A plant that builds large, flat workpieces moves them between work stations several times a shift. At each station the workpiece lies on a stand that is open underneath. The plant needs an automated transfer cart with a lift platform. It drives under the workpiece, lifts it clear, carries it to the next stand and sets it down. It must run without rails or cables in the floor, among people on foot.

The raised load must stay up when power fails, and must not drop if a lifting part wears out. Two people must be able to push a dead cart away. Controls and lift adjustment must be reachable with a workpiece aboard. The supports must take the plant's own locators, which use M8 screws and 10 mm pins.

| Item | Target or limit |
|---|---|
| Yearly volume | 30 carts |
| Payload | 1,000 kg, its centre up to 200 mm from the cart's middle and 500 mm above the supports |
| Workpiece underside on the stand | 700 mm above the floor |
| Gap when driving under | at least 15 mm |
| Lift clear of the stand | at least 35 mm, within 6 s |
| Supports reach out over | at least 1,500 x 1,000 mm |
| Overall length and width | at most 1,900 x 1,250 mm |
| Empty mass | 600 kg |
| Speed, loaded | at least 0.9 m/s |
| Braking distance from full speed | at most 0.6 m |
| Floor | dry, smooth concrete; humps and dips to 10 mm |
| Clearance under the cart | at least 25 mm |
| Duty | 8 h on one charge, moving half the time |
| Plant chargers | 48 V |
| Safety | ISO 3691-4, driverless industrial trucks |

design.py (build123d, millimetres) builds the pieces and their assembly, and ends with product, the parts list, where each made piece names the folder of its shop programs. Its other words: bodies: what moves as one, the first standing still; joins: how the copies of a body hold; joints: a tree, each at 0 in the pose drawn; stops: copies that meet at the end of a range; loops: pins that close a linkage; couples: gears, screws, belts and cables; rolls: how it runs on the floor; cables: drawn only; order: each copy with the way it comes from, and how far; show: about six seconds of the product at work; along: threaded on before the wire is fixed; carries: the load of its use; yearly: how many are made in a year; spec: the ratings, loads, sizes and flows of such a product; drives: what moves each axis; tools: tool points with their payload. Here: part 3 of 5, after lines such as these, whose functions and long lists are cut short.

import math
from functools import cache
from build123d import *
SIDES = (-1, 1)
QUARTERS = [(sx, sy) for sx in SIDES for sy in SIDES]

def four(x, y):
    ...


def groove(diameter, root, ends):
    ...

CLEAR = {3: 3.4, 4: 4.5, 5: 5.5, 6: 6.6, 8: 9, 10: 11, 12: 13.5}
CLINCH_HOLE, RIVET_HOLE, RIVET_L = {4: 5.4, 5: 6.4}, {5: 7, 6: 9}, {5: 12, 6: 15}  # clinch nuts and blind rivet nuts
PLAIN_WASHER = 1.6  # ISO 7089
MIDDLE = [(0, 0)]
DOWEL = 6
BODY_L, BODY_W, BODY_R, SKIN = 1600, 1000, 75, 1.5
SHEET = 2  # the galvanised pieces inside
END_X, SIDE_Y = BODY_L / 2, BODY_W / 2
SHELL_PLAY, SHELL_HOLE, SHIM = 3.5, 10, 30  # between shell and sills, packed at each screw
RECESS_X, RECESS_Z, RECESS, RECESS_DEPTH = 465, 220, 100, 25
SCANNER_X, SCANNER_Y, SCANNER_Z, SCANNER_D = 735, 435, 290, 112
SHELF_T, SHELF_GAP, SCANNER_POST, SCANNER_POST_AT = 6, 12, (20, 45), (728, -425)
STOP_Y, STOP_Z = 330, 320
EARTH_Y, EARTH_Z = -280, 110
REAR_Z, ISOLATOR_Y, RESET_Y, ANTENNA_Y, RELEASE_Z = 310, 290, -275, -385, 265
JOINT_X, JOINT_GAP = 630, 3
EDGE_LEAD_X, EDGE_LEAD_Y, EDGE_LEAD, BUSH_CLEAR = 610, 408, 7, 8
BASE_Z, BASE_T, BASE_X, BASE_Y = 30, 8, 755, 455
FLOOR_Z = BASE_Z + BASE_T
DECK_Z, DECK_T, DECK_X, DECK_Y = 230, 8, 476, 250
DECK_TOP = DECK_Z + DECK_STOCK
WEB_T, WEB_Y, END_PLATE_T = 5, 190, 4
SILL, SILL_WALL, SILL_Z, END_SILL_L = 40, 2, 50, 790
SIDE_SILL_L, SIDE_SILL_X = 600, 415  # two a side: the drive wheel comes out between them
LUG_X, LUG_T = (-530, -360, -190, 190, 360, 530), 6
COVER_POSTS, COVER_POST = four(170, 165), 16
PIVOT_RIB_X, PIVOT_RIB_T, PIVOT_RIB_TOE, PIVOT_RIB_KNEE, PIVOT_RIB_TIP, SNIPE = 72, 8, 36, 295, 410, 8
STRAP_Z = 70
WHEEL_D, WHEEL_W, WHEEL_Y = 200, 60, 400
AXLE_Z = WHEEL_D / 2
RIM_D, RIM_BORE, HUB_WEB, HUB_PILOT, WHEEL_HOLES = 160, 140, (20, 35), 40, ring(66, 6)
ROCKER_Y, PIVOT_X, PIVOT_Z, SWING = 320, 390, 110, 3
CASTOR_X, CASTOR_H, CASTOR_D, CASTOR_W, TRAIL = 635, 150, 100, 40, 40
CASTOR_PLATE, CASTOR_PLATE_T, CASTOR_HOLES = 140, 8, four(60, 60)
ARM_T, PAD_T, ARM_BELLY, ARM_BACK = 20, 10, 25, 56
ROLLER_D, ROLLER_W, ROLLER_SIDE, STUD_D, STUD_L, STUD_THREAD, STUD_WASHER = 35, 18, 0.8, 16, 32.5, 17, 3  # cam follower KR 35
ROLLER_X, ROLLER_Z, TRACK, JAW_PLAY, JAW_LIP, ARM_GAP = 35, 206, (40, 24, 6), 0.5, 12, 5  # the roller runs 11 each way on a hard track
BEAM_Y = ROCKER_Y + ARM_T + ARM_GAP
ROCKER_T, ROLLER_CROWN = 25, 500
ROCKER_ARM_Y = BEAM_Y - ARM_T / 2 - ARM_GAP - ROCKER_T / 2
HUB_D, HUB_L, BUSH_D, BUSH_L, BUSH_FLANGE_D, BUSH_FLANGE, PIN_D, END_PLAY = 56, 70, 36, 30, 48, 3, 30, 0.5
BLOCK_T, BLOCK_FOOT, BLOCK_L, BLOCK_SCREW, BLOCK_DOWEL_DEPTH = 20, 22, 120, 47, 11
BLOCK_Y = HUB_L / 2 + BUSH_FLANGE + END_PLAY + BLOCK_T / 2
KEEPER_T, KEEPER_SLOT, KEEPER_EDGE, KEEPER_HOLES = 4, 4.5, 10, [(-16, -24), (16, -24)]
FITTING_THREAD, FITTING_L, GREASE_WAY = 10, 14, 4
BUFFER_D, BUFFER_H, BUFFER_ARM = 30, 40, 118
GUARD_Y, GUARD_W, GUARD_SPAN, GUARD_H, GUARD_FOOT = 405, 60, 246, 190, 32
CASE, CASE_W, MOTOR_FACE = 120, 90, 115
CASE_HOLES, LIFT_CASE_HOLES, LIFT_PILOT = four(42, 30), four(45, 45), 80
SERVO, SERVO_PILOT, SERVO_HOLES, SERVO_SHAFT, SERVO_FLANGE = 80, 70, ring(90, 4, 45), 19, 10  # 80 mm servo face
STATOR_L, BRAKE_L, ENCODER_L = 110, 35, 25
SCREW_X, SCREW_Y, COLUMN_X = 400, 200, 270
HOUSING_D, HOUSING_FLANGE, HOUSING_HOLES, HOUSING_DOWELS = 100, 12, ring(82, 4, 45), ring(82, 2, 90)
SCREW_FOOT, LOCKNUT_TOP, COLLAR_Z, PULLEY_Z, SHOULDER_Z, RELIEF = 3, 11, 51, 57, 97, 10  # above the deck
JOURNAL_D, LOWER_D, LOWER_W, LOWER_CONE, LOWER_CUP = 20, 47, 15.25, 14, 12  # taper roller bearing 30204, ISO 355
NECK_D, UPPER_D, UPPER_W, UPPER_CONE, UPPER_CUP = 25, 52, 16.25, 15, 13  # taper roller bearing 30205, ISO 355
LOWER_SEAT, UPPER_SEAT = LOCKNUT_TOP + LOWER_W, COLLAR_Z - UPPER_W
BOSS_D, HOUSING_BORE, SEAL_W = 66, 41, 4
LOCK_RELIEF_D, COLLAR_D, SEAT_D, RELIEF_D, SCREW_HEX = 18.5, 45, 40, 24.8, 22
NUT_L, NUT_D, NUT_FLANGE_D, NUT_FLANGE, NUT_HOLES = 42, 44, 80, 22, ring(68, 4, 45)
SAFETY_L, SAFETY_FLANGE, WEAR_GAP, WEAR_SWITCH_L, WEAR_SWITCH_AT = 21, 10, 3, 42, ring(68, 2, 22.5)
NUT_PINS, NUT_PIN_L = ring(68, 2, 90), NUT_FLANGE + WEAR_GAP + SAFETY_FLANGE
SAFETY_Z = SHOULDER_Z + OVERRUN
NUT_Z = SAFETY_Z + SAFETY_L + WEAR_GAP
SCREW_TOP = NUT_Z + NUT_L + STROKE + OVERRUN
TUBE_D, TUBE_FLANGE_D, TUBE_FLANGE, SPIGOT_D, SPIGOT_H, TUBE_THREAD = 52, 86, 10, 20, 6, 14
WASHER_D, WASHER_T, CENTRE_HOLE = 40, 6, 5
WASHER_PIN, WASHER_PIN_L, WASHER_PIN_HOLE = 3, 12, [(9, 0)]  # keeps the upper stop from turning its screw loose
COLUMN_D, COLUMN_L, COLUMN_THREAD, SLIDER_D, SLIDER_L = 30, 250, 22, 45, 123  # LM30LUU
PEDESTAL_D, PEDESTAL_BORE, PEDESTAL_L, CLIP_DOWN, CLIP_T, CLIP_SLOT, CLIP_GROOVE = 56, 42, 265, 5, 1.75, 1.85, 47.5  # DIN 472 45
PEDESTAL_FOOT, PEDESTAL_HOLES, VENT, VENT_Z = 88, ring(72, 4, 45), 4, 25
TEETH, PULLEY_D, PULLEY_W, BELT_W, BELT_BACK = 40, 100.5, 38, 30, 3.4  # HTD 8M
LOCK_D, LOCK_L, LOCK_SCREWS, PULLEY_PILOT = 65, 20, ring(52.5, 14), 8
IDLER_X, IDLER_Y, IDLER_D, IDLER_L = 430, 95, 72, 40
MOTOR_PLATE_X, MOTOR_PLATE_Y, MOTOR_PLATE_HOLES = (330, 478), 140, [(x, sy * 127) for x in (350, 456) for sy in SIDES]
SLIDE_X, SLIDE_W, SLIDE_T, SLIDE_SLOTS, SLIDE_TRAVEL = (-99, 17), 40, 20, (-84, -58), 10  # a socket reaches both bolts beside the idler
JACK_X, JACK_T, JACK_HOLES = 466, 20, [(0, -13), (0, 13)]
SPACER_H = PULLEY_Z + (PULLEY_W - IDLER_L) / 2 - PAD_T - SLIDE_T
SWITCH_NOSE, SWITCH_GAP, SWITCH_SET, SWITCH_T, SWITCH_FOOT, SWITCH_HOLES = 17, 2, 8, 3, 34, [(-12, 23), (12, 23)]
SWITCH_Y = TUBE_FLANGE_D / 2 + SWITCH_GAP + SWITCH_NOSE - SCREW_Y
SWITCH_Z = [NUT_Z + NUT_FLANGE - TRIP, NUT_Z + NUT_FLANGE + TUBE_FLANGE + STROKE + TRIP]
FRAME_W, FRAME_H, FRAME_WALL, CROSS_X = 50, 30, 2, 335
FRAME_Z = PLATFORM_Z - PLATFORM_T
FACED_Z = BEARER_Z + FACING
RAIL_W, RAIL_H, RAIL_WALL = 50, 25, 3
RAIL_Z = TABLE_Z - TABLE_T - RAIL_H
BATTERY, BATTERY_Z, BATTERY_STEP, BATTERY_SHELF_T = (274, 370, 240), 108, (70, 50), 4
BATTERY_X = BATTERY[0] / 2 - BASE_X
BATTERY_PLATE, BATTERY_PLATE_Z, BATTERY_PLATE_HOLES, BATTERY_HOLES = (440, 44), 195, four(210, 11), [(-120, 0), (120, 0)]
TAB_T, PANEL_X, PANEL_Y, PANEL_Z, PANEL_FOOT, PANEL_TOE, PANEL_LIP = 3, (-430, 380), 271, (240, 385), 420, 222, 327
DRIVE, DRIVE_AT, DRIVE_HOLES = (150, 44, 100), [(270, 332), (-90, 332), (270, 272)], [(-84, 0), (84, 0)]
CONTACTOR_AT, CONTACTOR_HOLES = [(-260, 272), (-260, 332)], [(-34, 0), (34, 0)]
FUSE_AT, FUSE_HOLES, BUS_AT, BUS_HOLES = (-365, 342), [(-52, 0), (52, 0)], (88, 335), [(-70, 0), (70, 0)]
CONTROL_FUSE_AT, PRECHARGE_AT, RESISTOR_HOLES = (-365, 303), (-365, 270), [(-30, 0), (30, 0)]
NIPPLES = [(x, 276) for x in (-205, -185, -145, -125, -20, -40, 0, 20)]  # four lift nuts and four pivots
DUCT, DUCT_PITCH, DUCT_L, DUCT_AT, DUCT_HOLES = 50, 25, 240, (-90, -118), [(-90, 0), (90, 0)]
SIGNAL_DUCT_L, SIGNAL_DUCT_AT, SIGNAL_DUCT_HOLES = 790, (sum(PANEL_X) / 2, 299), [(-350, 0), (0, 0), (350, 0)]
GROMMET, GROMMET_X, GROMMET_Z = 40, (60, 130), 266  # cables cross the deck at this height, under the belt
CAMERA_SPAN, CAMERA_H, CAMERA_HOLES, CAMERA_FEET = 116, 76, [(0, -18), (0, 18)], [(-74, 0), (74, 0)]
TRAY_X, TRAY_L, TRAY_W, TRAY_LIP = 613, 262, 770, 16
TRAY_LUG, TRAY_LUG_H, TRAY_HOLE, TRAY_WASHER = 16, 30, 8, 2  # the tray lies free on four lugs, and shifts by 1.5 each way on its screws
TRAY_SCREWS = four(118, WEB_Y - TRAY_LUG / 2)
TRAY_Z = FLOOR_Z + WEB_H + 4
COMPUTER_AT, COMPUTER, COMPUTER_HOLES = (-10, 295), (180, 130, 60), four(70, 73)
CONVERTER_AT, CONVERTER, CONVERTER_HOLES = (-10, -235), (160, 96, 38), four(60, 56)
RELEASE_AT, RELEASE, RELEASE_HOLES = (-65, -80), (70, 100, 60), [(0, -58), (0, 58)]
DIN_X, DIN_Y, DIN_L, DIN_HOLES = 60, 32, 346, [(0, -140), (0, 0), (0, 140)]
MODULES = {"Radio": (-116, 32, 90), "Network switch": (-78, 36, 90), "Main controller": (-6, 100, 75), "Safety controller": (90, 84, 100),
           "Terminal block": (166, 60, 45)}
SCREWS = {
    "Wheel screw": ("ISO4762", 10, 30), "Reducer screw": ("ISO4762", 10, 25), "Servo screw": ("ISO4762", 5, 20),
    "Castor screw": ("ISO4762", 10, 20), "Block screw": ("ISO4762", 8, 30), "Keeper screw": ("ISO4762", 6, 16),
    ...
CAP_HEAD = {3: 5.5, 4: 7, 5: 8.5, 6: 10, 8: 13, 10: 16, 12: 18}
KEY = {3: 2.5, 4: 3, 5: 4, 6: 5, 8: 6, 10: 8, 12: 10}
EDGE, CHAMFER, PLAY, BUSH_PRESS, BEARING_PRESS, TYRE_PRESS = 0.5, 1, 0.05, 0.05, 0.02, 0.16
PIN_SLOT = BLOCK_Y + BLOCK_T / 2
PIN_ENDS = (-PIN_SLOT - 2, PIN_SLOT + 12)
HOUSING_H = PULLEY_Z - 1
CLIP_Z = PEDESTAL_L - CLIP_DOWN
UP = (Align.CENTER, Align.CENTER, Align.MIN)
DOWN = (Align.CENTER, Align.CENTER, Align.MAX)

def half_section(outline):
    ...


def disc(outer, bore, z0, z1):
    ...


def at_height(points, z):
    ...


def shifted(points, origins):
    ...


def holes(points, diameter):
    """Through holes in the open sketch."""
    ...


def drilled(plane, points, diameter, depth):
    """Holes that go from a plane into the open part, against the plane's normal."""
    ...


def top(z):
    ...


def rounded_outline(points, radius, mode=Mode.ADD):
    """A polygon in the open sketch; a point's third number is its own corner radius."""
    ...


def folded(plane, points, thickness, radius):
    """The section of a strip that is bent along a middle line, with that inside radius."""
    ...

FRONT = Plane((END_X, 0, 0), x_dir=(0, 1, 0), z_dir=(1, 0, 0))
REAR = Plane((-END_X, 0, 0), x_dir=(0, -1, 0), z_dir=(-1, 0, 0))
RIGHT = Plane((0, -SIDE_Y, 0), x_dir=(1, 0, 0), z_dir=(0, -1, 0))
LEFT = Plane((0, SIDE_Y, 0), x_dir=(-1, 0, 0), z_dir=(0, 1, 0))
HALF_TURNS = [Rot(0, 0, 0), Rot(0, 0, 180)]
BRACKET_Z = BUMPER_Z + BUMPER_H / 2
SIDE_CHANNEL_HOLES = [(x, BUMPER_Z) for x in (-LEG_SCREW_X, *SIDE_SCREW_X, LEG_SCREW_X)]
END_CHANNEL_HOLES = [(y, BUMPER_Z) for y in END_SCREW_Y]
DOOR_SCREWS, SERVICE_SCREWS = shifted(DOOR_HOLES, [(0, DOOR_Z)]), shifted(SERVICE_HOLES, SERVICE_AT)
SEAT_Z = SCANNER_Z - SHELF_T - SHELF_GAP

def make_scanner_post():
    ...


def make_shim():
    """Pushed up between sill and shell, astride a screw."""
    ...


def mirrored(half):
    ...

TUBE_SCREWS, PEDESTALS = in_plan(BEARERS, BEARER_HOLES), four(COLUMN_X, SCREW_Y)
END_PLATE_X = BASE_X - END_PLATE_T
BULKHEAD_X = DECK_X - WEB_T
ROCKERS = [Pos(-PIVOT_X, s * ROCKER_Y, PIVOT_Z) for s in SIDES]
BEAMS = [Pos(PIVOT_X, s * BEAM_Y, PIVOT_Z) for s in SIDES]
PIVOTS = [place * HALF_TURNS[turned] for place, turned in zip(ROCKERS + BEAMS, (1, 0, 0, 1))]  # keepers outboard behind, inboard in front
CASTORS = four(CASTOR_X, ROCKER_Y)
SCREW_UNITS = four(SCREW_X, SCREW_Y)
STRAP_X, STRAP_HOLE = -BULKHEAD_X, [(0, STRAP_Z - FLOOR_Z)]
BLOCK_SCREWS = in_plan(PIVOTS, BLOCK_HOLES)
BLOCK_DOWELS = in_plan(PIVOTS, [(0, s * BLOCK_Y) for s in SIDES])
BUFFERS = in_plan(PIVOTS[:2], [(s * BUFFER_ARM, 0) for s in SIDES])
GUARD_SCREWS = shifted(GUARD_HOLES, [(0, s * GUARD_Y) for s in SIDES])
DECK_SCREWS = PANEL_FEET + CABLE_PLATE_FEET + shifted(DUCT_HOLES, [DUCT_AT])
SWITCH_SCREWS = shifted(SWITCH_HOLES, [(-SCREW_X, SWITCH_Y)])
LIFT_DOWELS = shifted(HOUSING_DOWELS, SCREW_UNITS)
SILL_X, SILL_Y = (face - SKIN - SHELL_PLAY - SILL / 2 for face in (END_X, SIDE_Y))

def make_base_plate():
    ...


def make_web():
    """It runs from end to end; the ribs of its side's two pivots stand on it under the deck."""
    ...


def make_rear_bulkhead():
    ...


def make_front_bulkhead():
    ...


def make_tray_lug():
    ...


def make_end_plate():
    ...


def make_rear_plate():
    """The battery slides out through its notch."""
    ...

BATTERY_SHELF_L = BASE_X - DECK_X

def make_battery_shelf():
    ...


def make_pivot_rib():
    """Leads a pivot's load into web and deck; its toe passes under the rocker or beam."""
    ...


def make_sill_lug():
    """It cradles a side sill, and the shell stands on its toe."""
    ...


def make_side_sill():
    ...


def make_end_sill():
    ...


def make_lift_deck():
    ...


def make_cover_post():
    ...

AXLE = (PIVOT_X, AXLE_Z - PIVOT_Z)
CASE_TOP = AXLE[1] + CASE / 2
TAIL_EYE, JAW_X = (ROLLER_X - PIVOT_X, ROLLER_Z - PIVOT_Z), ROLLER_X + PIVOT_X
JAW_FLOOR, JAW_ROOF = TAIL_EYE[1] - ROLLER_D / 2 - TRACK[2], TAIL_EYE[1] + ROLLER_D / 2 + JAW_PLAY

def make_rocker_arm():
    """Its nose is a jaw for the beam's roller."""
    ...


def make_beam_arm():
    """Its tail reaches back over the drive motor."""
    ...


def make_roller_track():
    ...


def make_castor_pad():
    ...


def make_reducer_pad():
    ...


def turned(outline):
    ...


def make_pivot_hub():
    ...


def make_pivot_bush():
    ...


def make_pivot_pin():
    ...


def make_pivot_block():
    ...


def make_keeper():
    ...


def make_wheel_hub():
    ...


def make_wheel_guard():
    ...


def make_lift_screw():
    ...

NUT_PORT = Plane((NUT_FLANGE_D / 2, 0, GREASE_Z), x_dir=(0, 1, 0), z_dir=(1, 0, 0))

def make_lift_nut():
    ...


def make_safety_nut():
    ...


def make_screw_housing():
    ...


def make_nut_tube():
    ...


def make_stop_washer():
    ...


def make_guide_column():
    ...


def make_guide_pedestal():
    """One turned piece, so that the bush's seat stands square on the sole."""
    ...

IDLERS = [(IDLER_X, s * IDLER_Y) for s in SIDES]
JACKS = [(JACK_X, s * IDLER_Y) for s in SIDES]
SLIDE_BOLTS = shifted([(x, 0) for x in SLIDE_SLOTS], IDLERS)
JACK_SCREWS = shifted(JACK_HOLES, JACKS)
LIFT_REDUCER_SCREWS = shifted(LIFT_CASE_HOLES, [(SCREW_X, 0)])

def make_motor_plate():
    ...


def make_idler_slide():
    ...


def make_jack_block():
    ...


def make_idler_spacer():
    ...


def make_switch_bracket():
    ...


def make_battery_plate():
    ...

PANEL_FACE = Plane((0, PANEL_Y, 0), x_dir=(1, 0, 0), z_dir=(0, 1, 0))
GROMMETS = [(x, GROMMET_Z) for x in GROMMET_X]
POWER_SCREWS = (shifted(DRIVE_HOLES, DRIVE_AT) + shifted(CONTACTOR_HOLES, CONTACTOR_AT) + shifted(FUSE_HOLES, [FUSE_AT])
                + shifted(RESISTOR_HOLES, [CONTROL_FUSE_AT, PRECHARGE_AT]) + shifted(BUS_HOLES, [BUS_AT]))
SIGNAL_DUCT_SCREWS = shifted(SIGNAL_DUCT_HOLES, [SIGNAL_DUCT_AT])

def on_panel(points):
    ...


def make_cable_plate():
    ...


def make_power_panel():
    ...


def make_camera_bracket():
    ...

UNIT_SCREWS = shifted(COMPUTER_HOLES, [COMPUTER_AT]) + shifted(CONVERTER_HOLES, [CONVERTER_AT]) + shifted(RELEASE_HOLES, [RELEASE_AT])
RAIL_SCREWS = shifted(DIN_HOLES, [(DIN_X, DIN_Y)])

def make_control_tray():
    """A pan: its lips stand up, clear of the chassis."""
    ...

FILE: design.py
@cache
def fastener(standard, size, length):
    key = KEY[size] * {"ISO4762": 1, "ISO4026": 0.6}.get(standard, 0.75)
    shank = [(0, -length), (size, -length, min(0.12 * size, 0.6))]
    head, height = {
        "ISO4762": ([(size, 0), (CAP_HEAD[size], 0), (CAP_HEAD[size], size, size / 10), (0, size)], size),
        "ISO7380": ([(size, 0), (1.9 * size, 0), (1.9 * size, 0.08 * size), (1.6 * size, 0.3 * size), (0.9 * size, 0.55 * size), (0, 0.55 * size)],
                    0.55 * size),
        "ISO10642": ([(size, -0.62 * size), (2.24 * size, 0), (0, 0)], 0),
        "ISO4017": ([(size, 0), (0, 0)], 0.66 * size),
        "ISO4026": ([(size, 0), (0, 0)], 0),
    }[standard]
    with BuildPart() as part:
        revolve(half_section(shank + head), Axis.Z)
        with BuildSketch(top(height)):
            RegularPolygon((CAP_HEAD[size] if standard == "ISO4017" else key) / 2, 6, major_radius=False)
        if standard == "ISO4017":
            extrude(amount=-height)
        else:
            extrude(amount=-0.45 * size, mode=Mode.SUBTRACT)
    return part.part


def screw(name):
    return fastener(*SCREWS[name])


# Servo motors: the face is z = 0, the shaft points to +z; the angled plugs stand on +y, and their cables leave toward -z

# Power and encoder plug: the height and place of the cable's outlet, and the plug's size
SERVO_PLUGS = [(SERVO / 2 + 24, 2 - STATOR_L, 26), (SERVO / 2 + 7, 4 - STATOR_L - BRAKE_L - ENCODER_L, 14)]


def angled_plug(height, z, size):
    with Locations((0, height + size / 2, z)):
        Box(size, height + size / 2 - SERVO / 2, size, align=(Align.CENTER, Align.MAX, Align.MIN))


def servo_section(z):
    with BuildSketch(top(z)) as section:
        Rectangle(SERVO, SERVO)
        with Locations(*four(SERVO / 2, SERVO / 2)):
            RectangleRounded(28, 28, 6, mode=Mode.SUBTRACT)
    return section.sketch


def make_servo_stator():
    with BuildPart() as stator:
        with BuildSketch():
            RectangleRounded(SERVO, SERVO, 4)
            holes(SERVO_HOLES, CLEAR[5])
        extrude(amount=-SERVO_FLANGE)
        extrude(servo_section(-SERVO_FLANGE), SERVO_FLANGE - STATOR_L)
        Cylinder(SERVO_PILOT / 2 - 0.02, 3, align=UP)
        angled_plug(*SERVO_PLUGS[0])
        revolve(half_section([(0, -STATOR_L), (20.1, -STATOR_L), (20.1, 14 - STATOR_L), (47, 14 - STATOR_L), (47, -16), (20.1, -16), (20.1, 3),
                              (0, 3)]), Axis.Z, mode=Mode.SUBTRACT)
    return stator.part


def make_servo_rotor():
    tail = -STATOR_L - BRAKE_L
    with BuildPart() as rotor:
        revolve(half_section([(0, tail - 12), (9, tail - 12), (9, tail + 2), (20, tail + 2), (20, 14.2 - STATOR_L), (46, 14.2 - STATOR_L),
                              (46, -16.2), (20, -16.2), (20, 5), (SERVO_SHAFT, 5), (SERVO_SHAFT, 35, 1), (0, 35)]), Axis.Z)
        with Locations((0, SERVO_SHAFT / 2 - 0.5, 8)):
            Box(6, 6, 25, align=UP)  # key, DIN 6885
    return rotor.part


def make_servo_brake():
    with BuildPart() as brake:
        extrude(servo_section(-STATOR_L), -BRAKE_L)
        drilled(top(-STATOR_L), MIDDLE, 21, BRAKE_L)
    return brake.part


def make_servo_encoder():
    with BuildPart() as encoder:
        extrude(servo_section(-STATOR_L - BRAKE_L), -ENCODER_L)
        angled_plug(*SERVO_PLUGS[1])
        drilled(top(-STATOR_L - BRAKE_L), MIDDLE, 10, 14)
    return encoder.part


# Right-angle reducers: the output is the z axis, the input comes along +x

OUTPUT_D = 50
WHEEL_FACE = WHEEL_Y - WHEEL_W / 2 + HUB_WEB[0] - ROCKER_Y
INPUT = Plane.YZ.offset(MOTOR_FACE)
PULLEY_FOOT = CASE_W / 2 + PULLEY_Z


def reducer_case():
    with BuildPart() as case:
        with BuildSketch():
            RectangleRounded(CASE, CASE, 6)
        extrude(amount=CASE_W / 2, both=True)
        with BuildSketch(INPUT):
            Circle(39)
        extrude(amount=CASE / 2 - MOTOR_FACE)
        with BuildSketch(INPUT):
            RectangleRounded(SERVO + 6, SERVO + 6, 6)
        extrude(amount=-20)
        drilled(INPUT, MIDDLE, SERVO_PILOT, 4)
        drilled(INPUT, MIDDLE, 38.2, MOTOR_FACE)
        drilled(INPUT, SERVO_HOLES, 5, 14)
        drilled(top(CASE_W / 2), MIDDLE, OUTPUT_D + 0.2, CASE_W - 10)
    return case.part


def make_drive_reducer():
    with BuildPart() as case:
        add(reducer_case())
        for face in (Plane.XZ.offset(CASE / 2), Plane.XZ.rotated((0, 0, 180)).offset(CASE / 2)):
            drilled(face, CASE_HOLES, 10, 20)
    return case.part


def make_lift_reducer():
    with BuildPart() as case:
        add(reducer_case())
        revolve(disc(LIFT_PILOT - 0.05, OUTPUT_D + 0.2, CASE_W / 2, CASE_W / 2 + 36), Axis.Z)
        drilled(top(CASE_W / 2), LIFT_CASE_HOLES, 8, 20)
    return case.part


def make_reducer_input():
    """In the servo's coordinates: a keyed sleeve that ends at the bevel pinion."""
    end = MOTOR_FACE - OUTPUT_D / 2 - 0.5
    with BuildPart() as sleeve:
        revolve(half_section([(SERVO_SHAFT, 5, 0.5), (38, 5), (38, end, 4), (0, end), (0, 37), (SERVO_SHAFT, 37)]), Axis.Z)
        with Locations((0, SERVO_SHAFT / 2, 5)):
            Box(6, 5.6, 32, align=UP, mode=Mode.SUBTRACT)
    return sleeve.part


def make_drive_output():
    with BuildPart() as output:
        revolve(half_section([(0, 10.2 - CASE_W / 2), (OUTPUT_D, 10.2 - CASE_W / 2), (OUTPUT_D, CASE_W / 2 + 0.5), (90, CASE_W / 2 + 0.5),
                              (90, WHEEL_FACE, 1), (HUB_PILOT - 0.04, WHEEL_FACE), (HUB_PILOT - 0.04, WHEEL_FACE + 5, 1), (0, WHEEL_FACE + 5)]), Axis.Z)
        drilled(top(WHEEL_FACE), WHEEL_HOLES, 10, 19)
    return output.part


def make_lift_output():
    end = PULLEY_FOOT + PULLEY_W - 1
    with BuildPart() as output:
        revolve(half_section([(0, 10.2 - CASE_W / 2), (OUTPUT_D, 10.2 - CASE_W / 2), (OUTPUT_D, CASE_W / 2 + 36), (38, CASE_W / 2 + 36),
                              (38, PULLEY_FOOT), (28, PULLEY_FOOT), (28, end, 1), (0, end)]), Axis.Z)
        with Locations((0, 13.5, PULLEY_FOOT + 3)):
            Box(8, 7, 30, align=UP)  # key, DIN 6885
        drilled(top(end), MIDDLE, 10, 22)
    return output.part


# Wheels, bearings and belt drive

def make_tyre():
    with BuildPart() as tyre:
        revolve(disc(WHEEL_D, RIM_D - TYRE_PRESS, 0, WHEEL_W), Axis.Z)
        fillet(tyre.edges().filter_by(GeomType.CIRCLE).sort_by(SortBy.RADIUS)[-2:], 4)
    return tyre.part


def make_castor_plate():
    with BuildPart() as plate:
        with BuildSketch():
            RectangleRounded(CASTOR_PLATE, CASTOR_PLATE, 10)
            holes(CASTOR_HOLES, CLEAR[10])
        extrude(amount=-CASTOR_PLATE_T)
        revolve(half_section([(0, -CASTOR_PLATE_T), (0, -32), (30, -32), (30, -20), (92, -20, 2), (92, -CASTOR_PLATE_T)]), Axis.Z)
    return plate.part


TREAD = (2, 2 + CASTOR_W)


def make_castor_fork():
    axle, leg = (-TRAIL, CASTOR_D / 2 - CASTOR_H), TREAD[1] + 2
    with BuildPart() as fork:
        revolve(half_section([(30.2, -20.1), (92, -20.1, 2), (92, -34), (30.2, -34)]), Axis.Z)
        with Locations((0, 0, -34)):
            Box(72, 2 * (leg + 6), 6, align=DOWN)
        for s in SIDES:
            with BuildSketch(Plane.XZ.offset(s * (leg + 3))):
                rounded_outline([(-36, -40), (axle[0] - 20, axle[1] - 16, 14), (axle[0] + 14, axle[1] - 16, 14), (36, -56, 10), (36, -40)], 0)
            extrude(amount=3, both=True)
        with Locations((axle[0], 0, axle[1])):
            Cylinder(8, 2 * (leg + 7), rotation=(90, 0, 0))
    return fork.part


def make_castor_wheels():
    inner, outer = TREAD
    half = [(16.2, outer + 1.8), (34, outer + 1.8), (34, outer), (CASTOR_D, outer, 3), (CASTOR_D, inner, 3), (34, inner)]
    return turned(mirrored(half))


ROLLER_ENDS = (-ROLLER_SIDE - ROLLER_W, -ROLLER_SIDE)


def make_follower_stud():
    """Its shoulder is z = 0."""
    head = ROLLER_ENDS[0] - ROLLER_SIDE
    with BuildPart() as stud:
        race = groove(27.6, 22, (ROLLER_ENDS[0] - PLAY, ROLLER_ENDS[1] + PLAY))
        revolve(half_section([(0, head), (27.6, head), *race, (27.6, 0), (STUD_D, 0), (STUD_D, STUD_L, CHAMFER), (0, STUD_L)]), Axis.Z)
        with BuildSketch(top(head)):
            RegularPolygon(4, 6, major_radius=False)
        extrude(amount=6, mode=Mode.SUBTRACT)
    return stud.part


def make_follower_roller():
    (z0, z1), bore = ROLLER_ENDS, 22.1
    rim = ROLLER_D / 2 - ROLLER_CROWN + math.sqrt(ROLLER_CROWN ** 2 - (ROLLER_W / 2 - EDGE) ** 2)
    tread = [(rim, z1 - EDGE), (rim, z0 + EDGE)]
    with BuildPart() as roller:
        with BuildSketch(Plane.XZ):
            with BuildLine():
                RadiusArc(*tread, ROLLER_CROWN)
                Polyline(tread[1], (rim - EDGE, z0), (bore / 2, z0), (bore / 2, z1), (rim - EDGE, z1), tread[0])
            make_face()
        revolve(axis=Axis.Z)
    return roller.part


def make_buffer():
    return turned([(0, -BASE_T), (8, -BASE_T, 0.6), (8, 0), (BUFFER_D, 0), (BUFFER_D, BUFFER_H), (0, BUFFER_H)])


def make_hose_fitting():
    with BuildPart() as fitting:
        revolve(half_section([(3, -7), (8, -7, 0.6), (8, 0), (9, 0), (9, FITTING_L, EDGE), (3, FITTING_L)]), Axis.Z)
        with BuildSketch():
            RegularPolygon(5, 6, major_radius=False)
            Circle(1.5, mode=Mode.SUBTRACT)
        extrude(amount=6)
    return fitting.part


def make_grease_nipple():
    """A bulkhead nipple, with a tail for the hose."""
    with BuildPart() as nipple:
        revolve(half_section([(0, -FITTING_L), (6, -FITTING_L, EDGE), (6, -6), (8, -6, 0.6), (8, 0), (4.5, 4), (4.5, 6), (6.5, 8), (5, 11), (0, 11)]), Axis.Z)
        with BuildSketch():
            RegularPolygon(5.5, 6, major_radius=False)
        extrude(amount=4)
    return nipple.part


def dowel(diameter, length):
    return turned([(0, 0), (diameter, 0, diameter / 10), (diameter, length, diameter / 10), (0, length)])


def spring_pin(diameter, length):
    """As it sits, with its slit shut."""
    return turned([(0.6 * diameter, 0), (diameter, 0, diameter / 10), (diameter, length, diameter / 10), (0.6 * diameter, length)])


def washer(outer, bore, thickness):
    return turned([(bore, 0), (outer, 0), (outer, thickness), (bore, thickness)])


def clinch_nut(size):
    body = CLINCH_HOLE[size] + {4: 2.5, 5: 2.3}[size]
    return turned([(size, -0.9), (CLINCH_HOLE[size], -0.9), (CLINCH_HOLE[size], 0), (body, 0), (body, 2), (size, 2)])


def rivet_nut(size):
    body = RIVET_HOLE[size]
    return turned([(size, 0), (body + 2 * EDGE, 0), (body, -EDGE), (body, -RIVET_L[size], 0.4), (size, -RIVET_L[size])])


def make_grommet():
    lip, bore = GROMMET + 4, GROMMET - 6
    return turned([(bore, -3, CHAMFER), (lip, -3, 1.5), *groove(lip, GROMMET, (0, TAB_T)), (lip, TAB_T + 3, 1.5), (bore, TAB_T + 3, CHAMFER)])


def cable_bush(length):
    return turned([(5, 1), (10, 1), (10, 0), (EDGE_LEAD, 0), (EDGE_LEAD, -length, 0.4), (5, -length)])


def raceway(outer, z):
    """Of a taper roller bearing, that far from its cup's back face."""
    return outer - 11 + 2 * z * math.tan(math.radians(14))


def bearing_cup(outer, width):
    return turned([(raceway(outer, 0), 0), (outer, 0, EDGE), (outer, width), (raceway(outer, width), width)])


def bearing_cone(bore, outer, width, cone, cup):
    """With its rollers and their cage."""
    rollers = [(raceway(outer, z) - PLAY, z) for z in (width - cone, cup)]
    return turned([(bore, width - cone), *rollers, (bore + 12, cup), (bore + 12, width), (bore, width, EDGE)])


def make_locknut():
    with BuildPart() as nut:
        revolve(half_section([(20, 0), (32, 0, 0.5), (32, 4.5), (26, 6), (20, 6)]), Axis.Z)
        with PolarLocations(16, 4):
            Box(4, 4, 12, mode=Mode.SUBTRACT)
    return nut.part

def timing_pulley(bore):
    with BuildPart() as pulley:
        with BuildSketch():
            Circle(PULLEY_D / 2)
            with PolarLocations(PULLEY_D / 2 - 0.9, TEETH, 180 / TEETH):
                Circle(2.6, mode=Mode.SUBTRACT)
        extrude(amount=PULLEY_W)
        for z in (0, PULLEY_W - 2):
            revolve(disc(PULLEY_D + 6, bore, z, z + 2), Axis.Z)
        drilled(top(PULLEY_W), MIDDLE, bore + 0.02, PULLEY_W)
    return pulley.part


def make_screw_pulley():
    """Its recess also catches spent grease, away from the belt."""
    with BuildPart() as pulley:
        add(timing_pulley(SEAT_D))
        drilled(top(PULLEY_W), MIDDLE, LOCK_D, PULLEY_W - PULLEY_PILOT)
    return pulley.part


def make_drive_pulley():
    with BuildPart() as pulley:
        add(timing_pulley(28))
        Box(8, 17.3, PULLEY_W, align=(Align.CENTER, Align.MIN, Align.MIN), mode=Mode.SUBTRACT)  # keyway, DIN 6885
    return pulley.part


def make_locking_assembly():
    bore, outer = SEAT_D - BEARING_PRESS, LOCK_D + BEARING_PRESS
    with BuildPart() as lock:
        revolve(half_section([(bore, 0, EDGE), (outer, 0, EDGE), (outer, LOCK_L), (bore, LOCK_L)]), Axis.Z)
        with Locations(*at_height(LOCK_SCREWS, LOCK_L)):
            Cylinder(CAP_HEAD[6] / 2, 6, align=UP)
        with BuildSketch(top(LOCK_L + 6)), Locations(*LOCK_SCREWS):
            RegularPolygon(KEY[6] / 2, 6, major_radius=False)
        extrude(amount=-3, mode=Mode.SUBTRACT)
        Box(1, LOCK_D, LOCK_L, align=(Align.CENTER, Align.MIN, Align.MIN), mode=Mode.SUBTRACT)
    return lock.part


def make_idler_sleeve():
    return washer(22, 12.2, IDLER_L)


def make_idler_roller():
    return turned([(22.2, 2), (IDLER_D, 2, 1), (IDLER_D, IDLER_L - 2, 1), (22.2, IDLER_L - 2)])


def belt_loop(offset):
    """The belt's path as a sketch, that far out from the pulleys' tips; the idlers bear on its back."""
    pulley, idler = PULLEY_D / 2 + offset, offset - BELT_BACK - IDLER_D / 2
    wheels = [((-SCREW_X, SCREW_Y), pulley), ((-SCREW_X, -SCREW_Y), pulley), ((SCREW_X, -SCREW_Y), pulley), (IDLERS[0], idler),
              ((SCREW_X, 0), pulley), (IDLERS[1], idler), ((SCREW_X, SCREW_Y), pulley)]
    spans = []
    for (a, ra), (b, rb) in zip(wheels, wheels[1:] + wheels[:1]):
        a, b = Vector(a), Vector(b)
        heading = math.atan2((b - a).Y, (b - a).X) + math.asin((ra - rb) / (b - a).length)
        normal = Vector(math.sin(heading), -math.cos(heading))
        spans.append((a + normal * ra, b + normal * rb))
    with BuildSketch() as loop:
        with BuildLine():
            for (start, end), (after, _) in zip(spans, spans[1:] + spans[:1]):
                Line(start, end)
                TangentArc(end, after, tangent=end - start)
        make_face()
    return loop.sketch


def make_belt():
    with BuildPart() as belt:
        extrude(belt_loop(BELT_BACK), BELT_W, dir=(0, 0, 1))
        extrude(belt_loop(0), BELT_W, dir=(0, 0, 1), mode=Mode.SUBTRACT)
    return belt.part


def circlip(outer, bore):
    with BuildPart() as clip:
        revolve(disc(outer, bore, 0, CLIP_T), Axis.Z)
        Box(outer, 8, 10, align=(Align.MIN, Align.CENTER, Align.CENTER), mode=Mode.SUBTRACT)
    return clip.part


# Electric units stand on z = 0, with their sockets on top

SOCKET_H = 8
DRIVE_SOCKETS = {"plus": (-60, 0), "minus": (-38, 0), "control": (-12, -11), "extra 0": (4, -11), "extra 1": (20, -11), "extra 2": (4, 11),
                 "encoder": (28, 11), "motor": (58, 0)}
CONTACTOR_SOCKETS = {"in": (-14, 8), "out": (14, 8), "coil": (0, -16)}
FUSE_SOCKETS = {"in": (-28, 0), "out": (28, 0)}
RESISTOR_SOCKETS = {"in": (-14, 0), "out": (14, 0)}
PRECHARGE_SOCKETS = {**RESISTOR_SOCKETS, "coil": (0, 0)}
BUS_SOCKETS = {f"{pole} {k}": (x, y) for pole, y in (("plus", 14), ("minus", -14)) for k, x in enumerate((-48, -24, 0, 24, 48))}
BATTERY_SOCKETS = {name: (50 - BATTERY[0] / 2, y) for name, y in
                   {"plus": 60, "minus": 100, "data": 140, "charge plus": -50, "charge minus": -80, "pilot": -110}.items()}
RELEASE_SOCKETS = {"supply": (20, 30), "switch": (-20, 30), "watch": (20, 0), "right": (-20, -30), "left": (-20, 0)}
COMPUTER_SOCKETS = {"supply": (-60, -40), "network": (-30, -40), "camera": (-60, 0), "screen": (-60, 40)}
CONVERTER_SOCKETS = {"plus": (-60, 15), "minus": (-60, -15), "out": (60, 0)}
CONTACTOR, FUSE, CONTROL_FUSE, RESISTOR, BUS = (52, 52, 62), (84, 36, 36), (44, 28, 32), (44, 28, 16), (124, 56, 36)
DIN_H = 7.5
BATTERY_BACK = Plane((-BATTERY[0] / 2, 0, BATTERY_PLATE_Z - BATTERY_Z), x_dir=(0, -1, 0), z_dir=(-1, 0, 0))


def sockets(points, z):
    with Locations(*at_height(points, z)):
        Box(12, 12, SOCKET_H, align=UP)


def flanged_unit(size, screws, bolt, ports):
    with BuildPart() as unit:
        with BuildSketch():
            RectangleRounded(*[max(side, 2 * max(abs(p[k]) for p in screws) + 14) for k, side in enumerate(size[:2])], 3)
            holes(screws, CLEAR[bolt])
        extrude(amount=TAB_T)
        with BuildSketch():
            RectangleRounded(*size[:2], 3)
        extrude(amount=size[2])
        sockets(ports.values(), size[2])
    return unit.part


def make_servo_drive():
    return flanged_unit(DRIVE, DRIVE_HOLES, 5, DRIVE_SOCKETS)


def make_contactor():
    return flanged_unit(CONTACTOR, CONTACTOR_HOLES, 5, CONTACTOR_SOCKETS)


def make_fuse_holder():
    return flanged_unit(FUSE, FUSE_HOLES, 5, FUSE_SOCKETS)


def make_control_fuse():
    return flanged_unit(CONTROL_FUSE, RESISTOR_HOLES, 5, RESISTOR_SOCKETS)


def make_precharge_unit():
    return flanged_unit(RESISTOR, RESISTOR_HOLES, 5, PRECHARGE_SOCKETS)


def make_bus_block():
    return flanged_unit(BUS, BUS_HOLES, 5, BUS_SOCKETS)


def make_computer():
    with BuildPart() as computer:
        add(flanged_unit(COMPUTER, COMPUTER_HOLES, 4, COMPUTER_SOCKETS))
        with Locations((35, 0, COMPUTER[2])), GridLocations(0, 12, 1, 10):
            Box(100, 3, 10, align=UP)
    return computer.part


def make_converter():
    return flanged_unit(CONVERTER, CONVERTER_HOLES, 4, CONVERTER_SOCKETS)


def make_release_unit():
    return flanged_unit(RELEASE, RELEASE_HOLES, 4, RELEASE_SOCKETS)


def make_battery():
    """Its plugs stand in a step, and its handle under them, behind the door."""
    back = -BATTERY[0] / 2
    with BuildPart() as battery:
        with BuildSketch():
            RectangleRounded(*BATTERY[:2], 8)
        extrude(amount=BATTERY[2])
        with Locations((back, 0, BATTERY[2])):
            Box(2 * BATTERY_STEP[0], BATTERY[1], BATTERY_STEP[1], align=DOWN, mode=Mode.SUBTRACT)
        extrude(folded(top(35), [(back - x, y) for x, y in ((0, -60), (32, -60), (32, 60), (0, 60))], 8, 8), 10, both=True)
        sockets(BATTERY_SOCKETS.values(), BATTERY[2] - BATTERY_STEP[1])
        drilled(BATTERY_BACK, BATTERY_HOLES, 6, 13)
    return battery.part


def make_din_rail():
    with BuildPart() as rail:
        with BuildSketch(Plane.XZ):  # EN 60715, 35 x 7.5
            half = [(13.5, 0), (13.5, DIN_H - 1), (17.5, DIN_H - 1), (17.5, DIN_H), (12.5, DIN_H), (12.5, 1)]
            Polygon(*half, *[(-x, z) for x, z in reversed(half)], align=None)
        extrude(amount=DIN_L / 2, both=True)
        drilled(top(1), DIN_HOLES, CLEAR[4], 1)
    return rail.part


def module_sockets(name):
    """Rows of four across the module's width."""
    rows = max(MODULES[name][1] // 16, 1)
    return [(x, 16 * (k - (rows - 1) / 2)) for x in (-33, -11, 11, 33) for k in range(rows)]


def rail_module(name):
    _, width, height = MODULES[name]
    with BuildPart() as module:
        with Locations((0, 0, 3)):
            Box(90, width, height - 3, align=UP)
        with Locations((0, 0, DIN_H)):
            Box(35, width, 1, align=DOWN, mode=Mode.SUBTRACT)
            Box(30, width, DIN_H, align=DOWN, mode=Mode.SUBTRACT)
        sockets(module_sockets(name), height)
    return module.part


def slotted_duct(length, screws):
    with BuildPart() as duct:
        Box(length, DUCT, DUCT, align=UP)
        with Locations((0, 0, TAB_T)):
            Box(length, DUCT - 4, DUCT, align=UP, mode=Mode.SUBTRACT)
        with Locations((0, 0, 14)), GridLocations(DUCT_PITCH, 0, length // DUCT_PITCH, 1):
            Box(10, DUCT, DUCT, align=UP, mode=Mode.SUBTRACT)
        drilled(top(TAB_T), screws, CLEAR[5], TAB_T)
    return duct.part


def make_floor_camera():
    with BuildPart() as camera:
        Box(52, 52, 36, align=DOWN)
        Cylinder(15, 50, align=DOWN)
        Cylinder(6, 10, align=UP)
        drilled(Plane.XY, CAMERA_HOLES, 4, 9)
    return camera.part


def make_proximity_switch():
    with BuildPart() as switch:
        revolve(half_section([(0, -26), (12, -26, 0.5), (12, SWITCH_NOSE, 0.5), (0, SWITCH_NOSE)]), Axis.Z)
        with BuildSketch():
            RegularPolygon(8.5, 6, major_radius=False)
        extrude(amount=4)
    return switch.part


def make_wear_switch():
    """Its face is z = 0."""
    return turned([(0, 0), (8, 0, EDGE), (8, WEAR_SWITCH_L, EDGE), (0, WEAR_SWITCH_L)])


def hex_nut(size, across, height):
    with BuildPart() as nut:
        with BuildSketch():
            RegularPolygon(across / 2, 6, major_radius=False)
            Circle(size / 2, mode=Mode.SUBTRACT)
        extrude(amount=height)
    return nut.part


LUG_LEAF, LUG_REACH = 0.8, 20


def make_earth_lug():
    with BuildPart() as lug:
        with BuildSketch():
            Circle(5)
            Rectangle(5, LUG_REACH, align=(Align.CENTER, Align.MIN))
            holes(MIDDLE, 5.3)
        extrude(amount=LUG_LEAF)
        with Locations((0, LUG_REACH - 4.5, 2.4)):
            Cylinder(2.2, 9, rotation=(90, 0, 0))
    return lug.part


def make_static_strap():
    with BuildPart() as strap:
        extrude(folded(Plane.XZ, [(1.5, 12), (1.5, -12), (14, -24), (14, -STRAP_Z)], 3, 4), 13, both=True)
        drilled(Plane.YZ.offset(3), MIDDLE, CLEAR[6], 3)
    return strap.part


# Places

def each(places, piece):
    return [place * piece for place in places]


def spots(points, z=0, frame=Location()):
    return [frame * Pos(x, y, z) for x, y in points]


def within(frames, *places):
    return [frame * place for frame in frames for place in places]


def channel_screws(out):
    return within(HALF_TURNS, *spots(SIDE_CHANNEL_HOLES, out, RIGHT.location), *spots(END_CHANNEL_HOLES, out, FRONT.location))


def panel_spots(points, out=0):
    return spots(on_panel(points), out, PANEL_FACE.location)


def door_screws(out):
    return spots(DOOR_SCREWS, out, REAR.location) + spots(SERVICE_SCREWS, out, LEFT.location)


OVER = Rot(180, 0, 0)
UPRIGHT = Rot(90, 0, 0)
ACROSS = Rot(0, 0, 90)
TO_LEFT, TO_FRONT = Rot(-90, 0, 0), Plane.YZ.location
AXLES = [Pos(0, s * ROCKER_Y, AXLE_Z) * Rot(-90 * s, 0, 0) for s in SIDES]
LIFT_AXLE = Pos(SCREW_X, 0, DECK_Z - CASE_W / 2) * Rot(0, 0, 180)
LIFT_FACE = SCREW_X - MOTOR_FACE
SERVOS = [Plane((MOTOR_FACE, s * ROCKER_Y, AXLE_Z), x_dir=(0, 0, s), z_dir=(-1, 0, 0)).location for s in SIDES]  # plugs outboard
FOLLOWERS = [Pos(ROLLER_X, s * (BEAM_Y - ARM_T / 2 - STUD_WASHER), ROLLER_Z) * Rot(-90 * s, 0, 0) for s in SIDES]
LIFT_SERVO = Pos(LIFT_FACE, 0, DECK_Z - CASE_W / 2) * TO_FRONT
WHEELS = within(AXLES, Pos(0, 0, WHEEL_FACE - HUB_WEB[0]))
CASTOR_TOPS = spots(CASTORS, CASTOR_H)
UNITS = [Pos(x, y, DECK_Z) * HALF_TURNS[x > 0] for x, y in SCREW_UNITS]
LOWER_BEARINGS, UPPER_BEARINGS = within(UNITS, Pos(0, 0, LOWER_SEAT) * OVER), within(UNITS, Pos(0, 0, UPPER_SEAT))
NUT_TUBES = [Pos(x, y, DECK_Z + NUT_Z + NUT_FLANGE) * HALF_TURNS[y > 0] for x, y in SCREW_UNITS]
WEAR_SWITCHES = within(UNITS, *spots(WEAR_SWITCH_AT[:1], NUT_Z))
PULLEY_TOP = DECK_Z + PULLEY_Z + PULLEY_W
MOTOR_PLATE_TOP = DECK_Z + PAD_T
SLIDE_TOP = MOTOR_PLATE_TOP + SLIDE_T
IDLER_Z = SLIDE_TOP + SPACER_H
SCANNERS = within(HALF_TURNS, Pos(SCANNER_X, -SCANNER_Y, SCANNER_Z) * Rot(0, 0, -45))
SEATS = within(SCANNERS, Pos(0, 0, SEAT_Z - SCANNER_Z))
STOP_BUTTONS = [end.location * Pos(STOP_Y, STOP_Z) for end in (FRONT, REAR)]
RESET_BUTTON, ANTENNA = (REAR.location * Pos(-y, REAR_Z) for y in (RESET_Y, ANTENNA_Y))
RELEASE_SWITCH = REAR.location * Pos(-RESET_Y, RELEASE_Z)
PACK = Pos(BATTERY_X, 0, BATTERY_Z)
PACK_BACK = PACK * BATTERY_BACK.location
FITTINGS = within(UNITS, Pos(0, 0, NUT_Z) * NUT_PORT.location) + within(PIVOTS, TO_LEFT * Pos(0, 0, PIN_ENDS[1]))
SOCKET = RIGHT.location * Pos(RECESS_X, RECESS_Z, -RECESS_DEPTH)
SWITCHES = [Pos(-SCREW_X, SWITCH_Y, DECK_Z + z) * UPRIGHT for z in SWITCH_Z]
EARTH_LUG = FRONT.location * Pos(EARTH_Y, EARTH_Z, -SKIN - 2) * Rot(0, 180, 0)
TRAY = Pos(TRAY_X, 0, TRAY_Z)
CAMERA = Pos(0, 0, FLOOR_Z + CAMERA_H - SHEET)
BRACKETS = within(HALF_TURNS, *[Pos(s * JOINT_X, -SIDE_Y, BRACKET_Z) for s in SIDES])
FRAME_MID = FRAME_Z - FRAME_H / 2
RAIL_MID = RAIL_Z + RAIL_H / 2

if __name__ == "__main__":
    assembly = Compound(children=[
        Pos(0, 0, BASE_Z) * make_base_plate(),  # Base plate-1
        *each([Pos(0, s * (WEB_Y + WEB_T / 2), FLOOR_Z) * UPRIGHT for s in SIDES], make_web()),  # Web
        Pos(-BULKHEAD_X - WEB_T / 2, 0, FLOOR_Z) * TO_FRONT * make_rear_bulkhead(),  # Rear bulkhead-1
        Pos(BULKHEAD_X + WEB_T / 2, 0, FLOOR_Z) * TO_FRONT * make_front_bulkhead(),  # Front bulkhead-1
        *each(spots(TRAY_SCREWS, -SHEET, TRAY), make_tray_lug()),  # Tray lug
        Pos(END_PLATE_X + END_PLATE_T / 2, 0, FLOOR_Z) * TO_FRONT * make_end_plate(),  # End plate-1
        Pos(-END_PLATE_X - END_PLATE_T / 2, 0, FLOOR_Z) * TO_FRONT * make_rear_plate(),  # Rear plate-1
        Pos(BATTERY_SHELF_L / 2 - BASE_X, 0, BATTERY_Z) * make_battery_shelf(),  # Battery shelf-1
        *each(within(HALF_TURNS, Pos(*SCANNER_POST_AT, FLOOR_Z)), make_scanner_post()),  # Scanner post
        *each([Pos(u * PIVOT_X + t * PIVOT_RIB_X, 0, FLOOR_Z) * Rot(0, 0, 90 * s) * UPRIGHT for s, t in QUARTERS for u in SIDES], make_pivot_rib()),  # Pivot rib
        *each(within(HALF_TURNS[::-1], *[Pos(-x, 0, FLOOR_Z) * TO_FRONT for x in LUG_X]), make_sill_lug()),  # Sill lug
        *each(within(HALF_TURNS, *[Pos(s * SIDE_SILL_X, -SILL_Y, SILL_Z + SILL / 2) for s in SIDES]), make_side_sill()),  # Side sill
        *each(within(HALF_TURNS, Pos(SILL_X, 0, SILL_Z + SILL / 2) * ACROSS), make_end_sill()),  # End sill
        *each(channel_screws(-SKIN - SHELL_PLAY), rivet_nut(5)),  # Sill nut
        *each(channel_screws(-SKIN), make_shim()),  # Shim
        Pos(0, 0, DECK_Z) * make_lift_deck(),  # Lift deck-1
        *each(spots(COVER_POSTS, DECK_TOP), make_cover_post()),  # Cover post

        *each([Pos(-PIVOT_X, s * ROCKER_ARM_Y, PIVOT_Z) for s in SIDES], make_rocker_arm()),  # Rocker arm
        *each(BEAMS, make_beam_arm()),  # Beam arm
        *each(within(ROCKERS, Pos(JAW_X, 0, JAW_FLOOR)), make_roller_track()),  # Roller track
        *each(FOLLOWERS, make_follower_stud()),  # Follower stud
        *each(FOLLOWERS, make_follower_roller()),  # Follower roller
        *each(FOLLOWERS, washer(30, 17, STUD_WASHER)),  # Follower washer
        *each(within(FOLLOWERS, Pos(0, 0, STUD_WASHER + ARM_T)), hex_nut(STUD_D, 24, 8)),  # Follower nut
        *each(within(PIVOTS, TO_LEFT), make_pivot_hub()),  # Pivot hub
        *each(CASTOR_TOPS, make_castor_pad()),  # Castor pad
        *each(within(ROCKERS, Pos(AXLE[0], 0, CASE_TOP)), make_reducer_pad()),  # Reducer pad
        *each(within(PIVOTS, UPRIGHT * Pos(0, 0, HUB_L / 2), TO_LEFT * Pos(0, 0, HUB_L / 2)), make_pivot_bush()),  # Pivot bush
        *each(within(PIVOTS, *[Pos(0, s * BLOCK_Y) for s in SIDES]), make_pivot_block()),  # Pivot block
        *each(within(PIVOTS, TO_LEFT), make_pivot_pin()),  # Pivot pin
        *each(within(PIVOTS, Pos(0, PIN_SLOT + KEEPER_T) * UPRIGHT), make_keeper()),  # Keeper
        *each(within(PIVOTS, *[Pos(x, PIN_SLOT + KEEPER_T, z) * TO_LEFT for x, z in KEEPER_HOLES]), screw("Keeper screw")),  # Keeper screw
        *each(FITTINGS, make_hose_fitting()),  # Hose fitting
        *each(spots(BLOCK_DOWELS, BASE_Z), spring_pin(DOWEL, 16)),  # Block dowel
        *each(spots(BLOCK_SCREWS, FLOOR_Z + BLOCK_FOOT), screw("Block screw")),  # Block screw
        *each(spots(BUFFERS, FLOOR_Z), make_buffer()),  # Buffer
        *each(CASTOR_TOPS, make_castor_plate()),  # Castor plate
        *each(CASTOR_TOPS, make_castor_fork()),  # Castor fork
        *each([Pos(x - TRAIL, y, CASTOR_D / 2) * UPRIGHT for x, y in CASTORS], make_castor_wheels()),  # Castor wheels
        *each(within(spots(shifted(CASTOR_HOLES, CASTORS), CASTOR_H - CASTOR_PLATE_T), OVER), screw("Castor screw")),  # Castor screw

        *each(AXLES, make_drive_reducer()),  # Drive reducer
        *each(AXLES, make_drive_output()),  # Drive output
        *each(SERVOS, make_reducer_input()),  # Drive input
        *each(within(ROCKERS, *spots(shifted(CASE_HOLES, [(AXLE[0], 0)]), CASE_TOP + PAD_T)), screw("Reducer screw")),  # Reducer screw
        *each(SERVOS, make_servo_stator()),  # Drive stator
        *each(SERVOS, make_servo_rotor()),  # Drive rotor
        *each(SERVOS, make_servo_brake()),  # Drive brake
        *each(SERVOS, make_servo_encoder()),  # Drive encoder
        *each(within([*SERVOS, LIFT_SERVO], *within(spots(SERVO_HOLES, -SERVO_FLANGE), OVER)), screw("Servo screw")),  # Servo screw
        *each(WHEELS, make_wheel_hub()),  # Wheel hub
        *each(WHEELS, make_tyre()),  # Tyre
        *each(within(WHEELS, *spots(WHEEL_HOLES, HUB_WEB[1])), screw("Wheel screw")),  # Wheel screw
        *each([Pos(0, s * GUARD_Y, FLOOR_Z) for s in SIDES], make_wheel_guard()),  # Wheel guard
        *each(spots(GUARD_SCREWS, FLOOR_Z + SHEET), screw("Guard screw")),  # Guard screw

        *each(UNITS, make_screw_housing()),  # Screw housing
        *each(spots(LIFT_DOWELS, DECK_Z - DECK_T), spring_pin(DOWEL, 16)),  # Housing dowel
        *each(spots(shifted(HOUSING_HOLES, SCREW_UNITS), DECK_Z + HOUSING_FLANGE), screw("Housing screw")),  # Housing screw
        *each(LOWER_BEARINGS, bearing_cup(LOWER_D, LOWER_CUP)),  # Lower cup
        *each(LOWER_BEARINGS, bearing_cone(JOURNAL_D, LOWER_D, LOWER_W, LOWER_CONE, LOWER_CUP)),  # Lower cone
        *each(UPPER_BEARINGS, bearing_cup(UPPER_D, UPPER_CUP)),  # Upper cup
        *each(UPPER_BEARINGS, bearing_cone(NECK_D, UPPER_D, UPPER_W, UPPER_CONE, UPPER_CUP)),  # Upper cone
        *each(within(UNITS, Pos(0, 0, HOUSING_H - SEAL_W)), washer(UPPER_D, COLLAR_D, SEAL_W)),  # Bearing seal
        *each(UNITS, make_lift_screw()),  # Lift screw
        *each(within(UNITS, Pos(0, 0, LOCKNUT_TOP - 6)), make_locknut()),  # Locknut
        *each(within(UNITS, Pos(0, 0, PULLEY_Z)), make_screw_pulley()),  # Screw pulley
        *each(within(UNITS, Pos(0, 0, PULLEY_Z + PULLEY_PILOT)), make_locking_assembly()),  # Locking assembly
        *each(within(UNITS, Pos(0, 0, SAFETY_Z)), make_safety_nut()),  # Safety nut
        *each(within(UNITS, Pos(0, 0, NUT_Z)), make_lift_nut()),  # Lift nut
        *each(within(UNITS, *spots(NUT_PINS, NUT_Z + NUT_FLANGE - NUT_PIN_L)), spring_pin(DOWEL, NUT_PIN_L)),  # Nut pin
        *each(within(UNITS, Pos(0, 0, SCREW_TOP)), make_stop_washer()),  # Stop washer
        *each(within(UNITS, *spots(WASHER_PIN_HOLE, SCREW_TOP + WASHER_T - WASHER_PIN_L)), spring_pin(WASHER_PIN, WASHER_PIN_L)),  # Washer pin
        *each(within(UNITS, Pos(0, 0, SCREW_TOP + WASHER_T)), screw("Washer screw")),  # Washer screw
        *each(NUT_TUBES, make_nut_tube()),  # Nut tube
        *each(within(UNITS, *spots(NUT_HOLES, NUT_Z + NUT_FLANGE + TUBE_FLANGE)), screw("Nut screw")),  # Nut screw
        *each(WEAR_SWITCHES, make_wear_switch()),  # Wear switch
        *each(within(WEAR_SWITCHES, Pos(0, 0, NUT_FLANGE + TUBE_FLANGE)), hex_nut(8, 13, 4)),  # Wear switch nut
        *each(spots(PEDESTALS, DECK_Z), make_guide_pedestal()),  # Guide pedestal
        *each(spots(shifted(PEDESTAL_HOLES, PEDESTALS), DECK_Z + PAD_T), screw("Pedestal screw")),  # Pedestal screw
        *each(spots(PEDESTALS, DECK_Z + CLIP_Z - SLIDER_L), washer(SLIDER_D, COLUMN_D + 0.04, SLIDER_L)),  # Linear bush
        *each(spots(PEDESTALS, DECK_Z + CLIP_Z), circlip(CLIP_GROOVE, 40)),  # Bore circlip
        *each(spots(PEDESTALS, FACED_Z), make_guide_column()),  # Guide column
        Pos(0, 0, DECK_Z) * make_motor_plate(),  # Motor plate-1
        *each(spots(MOTOR_PLATE_HOLES, MOTOR_PLATE_TOP), screw("Motor plate screw")),  # Motor plate screw
        LIFT_AXLE * make_lift_reducer(),  # Lift reducer-1
        LIFT_AXLE * make_lift_output(),  # Lift output-1
        LIFT_SERVO * make_reducer_input(),  # Lift input-1
        *each(spots(LIFT_REDUCER_SCREWS, MOTOR_PLATE_TOP), screw("Lift reducer screw")),  # Lift reducer screw
        LIFT_SERVO * make_servo_stator(),  # Lift stator-1
        LIFT_SERVO * make_servo_rotor(),  # Lift rotor-1
        LIFT_SERVO * make_servo_brake(),  # Lift brake-1
        LIFT_SERVO * make_servo_encoder(),  # Lift encoder-1
        LIFT_AXLE * Pos(0, 0, PULLEY_FOOT) * make_drive_pulley(),  # Drive pulley-1
        Pos(SCREW_X, 0, PULLEY_TOP) * make_stop_washer(),  # Pulley washer-1
        Pos(SCREW_X, 0, PULLEY_TOP + WASHER_T) * screw("Pulley screw"),  # Pulley screw-1
        *each(spots(IDLERS, MOTOR_PLATE_TOP), make_idler_slide()),  # Idler slide
        *each(spots(SLIDE_BOLTS, SLIDE_TOP), washer(16, 8.4, PLAIN_WASHER)),  # Slide washer
        *each(spots(SLIDE_BOLTS, SLIDE_TOP + PLAIN_WASHER), screw("Slide bolt")),  # Slide bolt
        *each(spots(IDLERS, SLIDE_TOP), make_idler_spacer()),  # Idler spacer
        *each(spots(IDLERS, IDLER_Z), make_idler_sleeve()),  # Idler sleeve
        *each(spots(IDLERS, IDLER_Z), make_idler_roller()),  # Idler roller
        *each(spots(IDLERS, IDLER_Z + IDLER_L), screw("Idler screw")),  # Idler screw
        *each(spots(JACKS, MOTOR_PLATE_TOP), make_jack_block()),  # Jack block
        *each(spots(JACK_SCREWS, SLIDE_TOP), washer(12, 6.4, PLAIN_WASHER)),  # Jack block washer
        *each(spots(JACK_SCREWS, SLIDE_TOP + PLAIN_WASHER), screw("Jack block screw")),  # Jack block screw
        *each(within(spots(IDLERS, MOTOR_PLATE_TOP + SLIDE_T / 2), Pos(SLIDE_X[1] + SCREWS["Jack screw"][2], 0) * TO_FRONT), screw("Jack screw")),  # Jack screw
        *each(within(spots(JACKS, MOTOR_PLATE_TOP + SLIDE_T / 2), Pos(JACK_T / 2, 0) * TO_FRONT), hex_nut(8, 13, 6.8)),  # Jack nut
        Pos(0, 0, PULLEY_TOP - (PULLEY_W + BELT_W) / 2) * make_belt(),  # Belt-1
        Pos(-SCREW_X, SWITCH_Y, DECK_Z) * make_switch_bracket(),  # Switch bracket-1
        *each(SWITCHES, make_proximity_switch()),  # Limit switch
        *each(within(SWITCHES, Pos(0, 0, -SWITCH_T - 6)), hex_nut(12, 18, 6)),  # Switch nut

        PACK * make_battery(),  # Battery-1
        PACK_BACK * make_battery_plate(),  # Battery plate-1
        *each(spots(BATTERY_HOLES, TAB_T, PACK_BACK), screw("Battery screw")),  # Battery screw
        *each(spots(BATTERY_PLATE_HOLES, TAB_T, PACK_BACK), screw("Battery plate screw")),  # Battery plate screw
        make_power_panel(),  # Power panel-1
        *each(panel_spots(DRIVE_AT), make_servo_drive()),  # Servo drive
        *each(panel_spots(CONTACTOR_AT), make_contactor()),  # Contactor
        panel_spots([FUSE_AT])[0] * make_fuse_holder(),  # Fuse holder-1
        panel_spots([CONTROL_FUSE_AT])[0] * make_control_fuse(),  # Control fuse-1
        panel_spots([PRECHARGE_AT])[0] * make_precharge_unit(),  # Precharge unit-1
        panel_spots([BUS_AT])[0] * make_bus_block(),  # Bus block-1
        *each(panel_spots(NIPPLES), make_grease_nipple()),  # Grease nipple
        Pos(*SIGNAL_DUCT_AT, PANEL_Z[1]) * slotted_duct(SIGNAL_DUCT_L, SIGNAL_DUCT_HOLES),  # Signal duct-1

        *each(panel_spots(POWER_SCREWS, TAB_T) + spots(SIGNAL_DUCT_SCREWS, PANEL_Z[1] + TAB_T), screw("Power screw")),  # Power screw
        Pos(*DUCT_AT, DECK_TOP) * slotted_duct(DUCT_L, DUCT_HOLES),  # Duct-1
        make_cable_plate(),  # Cable plate-1
        *each(panel_spots(GROMMETS, -2 * PANEL_Y) + panel_spots(GROMMETS, -TAB_T), make_grommet()),  # Grommet
        *each(spots(DECK_SCREWS, DECK_TOP + TAB_T) + spots(SWITCH_SCREWS, DECK_Z + SWITCH_T), screw("Deck screw")),  # Deck screw
        Pos(0, 0, FLOOR_Z) * make_camera_bracket(),  # Camera bracket-1
        CAMERA * make_floor_camera(),  # Floor camera-1
        *each(spots(CAMERA_HOLES, SHEET, CAMERA), screw("Camera screw")),  # Camera screw
        *each(spots(CAMERA_FEET, FLOOR_Z + SHEET), screw("Camera bracket screw")),  # Camera bracket screw
        Pos(STRAP_X, 0, STRAP_Z) * make_static_strap(),  # Static strap-1
        Pos(STRAP_X + 3, 0, STRAP_Z) * TO_FRONT * screw("Strap screw"),  # Strap screw-1
        TRAY * make_control_tray(),  # Control tray-1
        *each(within(spots(UNIT_SCREWS + RAIL_SCREWS, -SHEET, TRAY), OVER), clinch_nut(4)),  # Tray nut
        *each(spots(TRAY_SCREWS, 0, TRAY), washer(15, 5.3, TRAY_WASHER)),  # Tray washer
        *each(spots(TRAY_SCREWS, TRAY_WASHER, TRAY), screw("Tray screw")),  # Tray screw
        TRAY * Pos(*COMPUTER_AT) * make_computer(),  # Navigation computer-1
        TRAY * Pos(*CONVERTER_AT) * make_converter(),  # Converter-1
        TRAY * Pos(*RELEASE_AT) * make_release_unit(),  # Release unit-1
        *each(spots(UNIT_SCREWS, TAB_T, TRAY), screw("Unit screw")),  # Unit screw
        TRAY * Pos(DIN_X, DIN_Y) * make_din_rail(),  # DIN rail-1
        *each(spots(RAIL_SCREWS, 1, TRAY), screw("Rail screw")),  # Rail screw
        TRAY * Pos(DIN_X, MODULES["Radio"][0]) * rail_module("Radio"),  # Radio-1
        TRAY * Pos(DIN_X, MODULES["Network switch"][0]) * rail_module("Network switch"),  # Network switch-1
        TRAY * Pos(DIN_X, MODULES["Main controller"][0]) * rail_module("Main controller"),  # Main controller-1
        TRAY * Pos(DIN_X, MODULES["Safety controller"][0]) * rail_module("Safety controller"),  # Safety controller-1
        TRAY * Pos(DIN_X, MODULES["Terminal block"][0]) * rail_module("Terminal block"),  # Terminal block-1
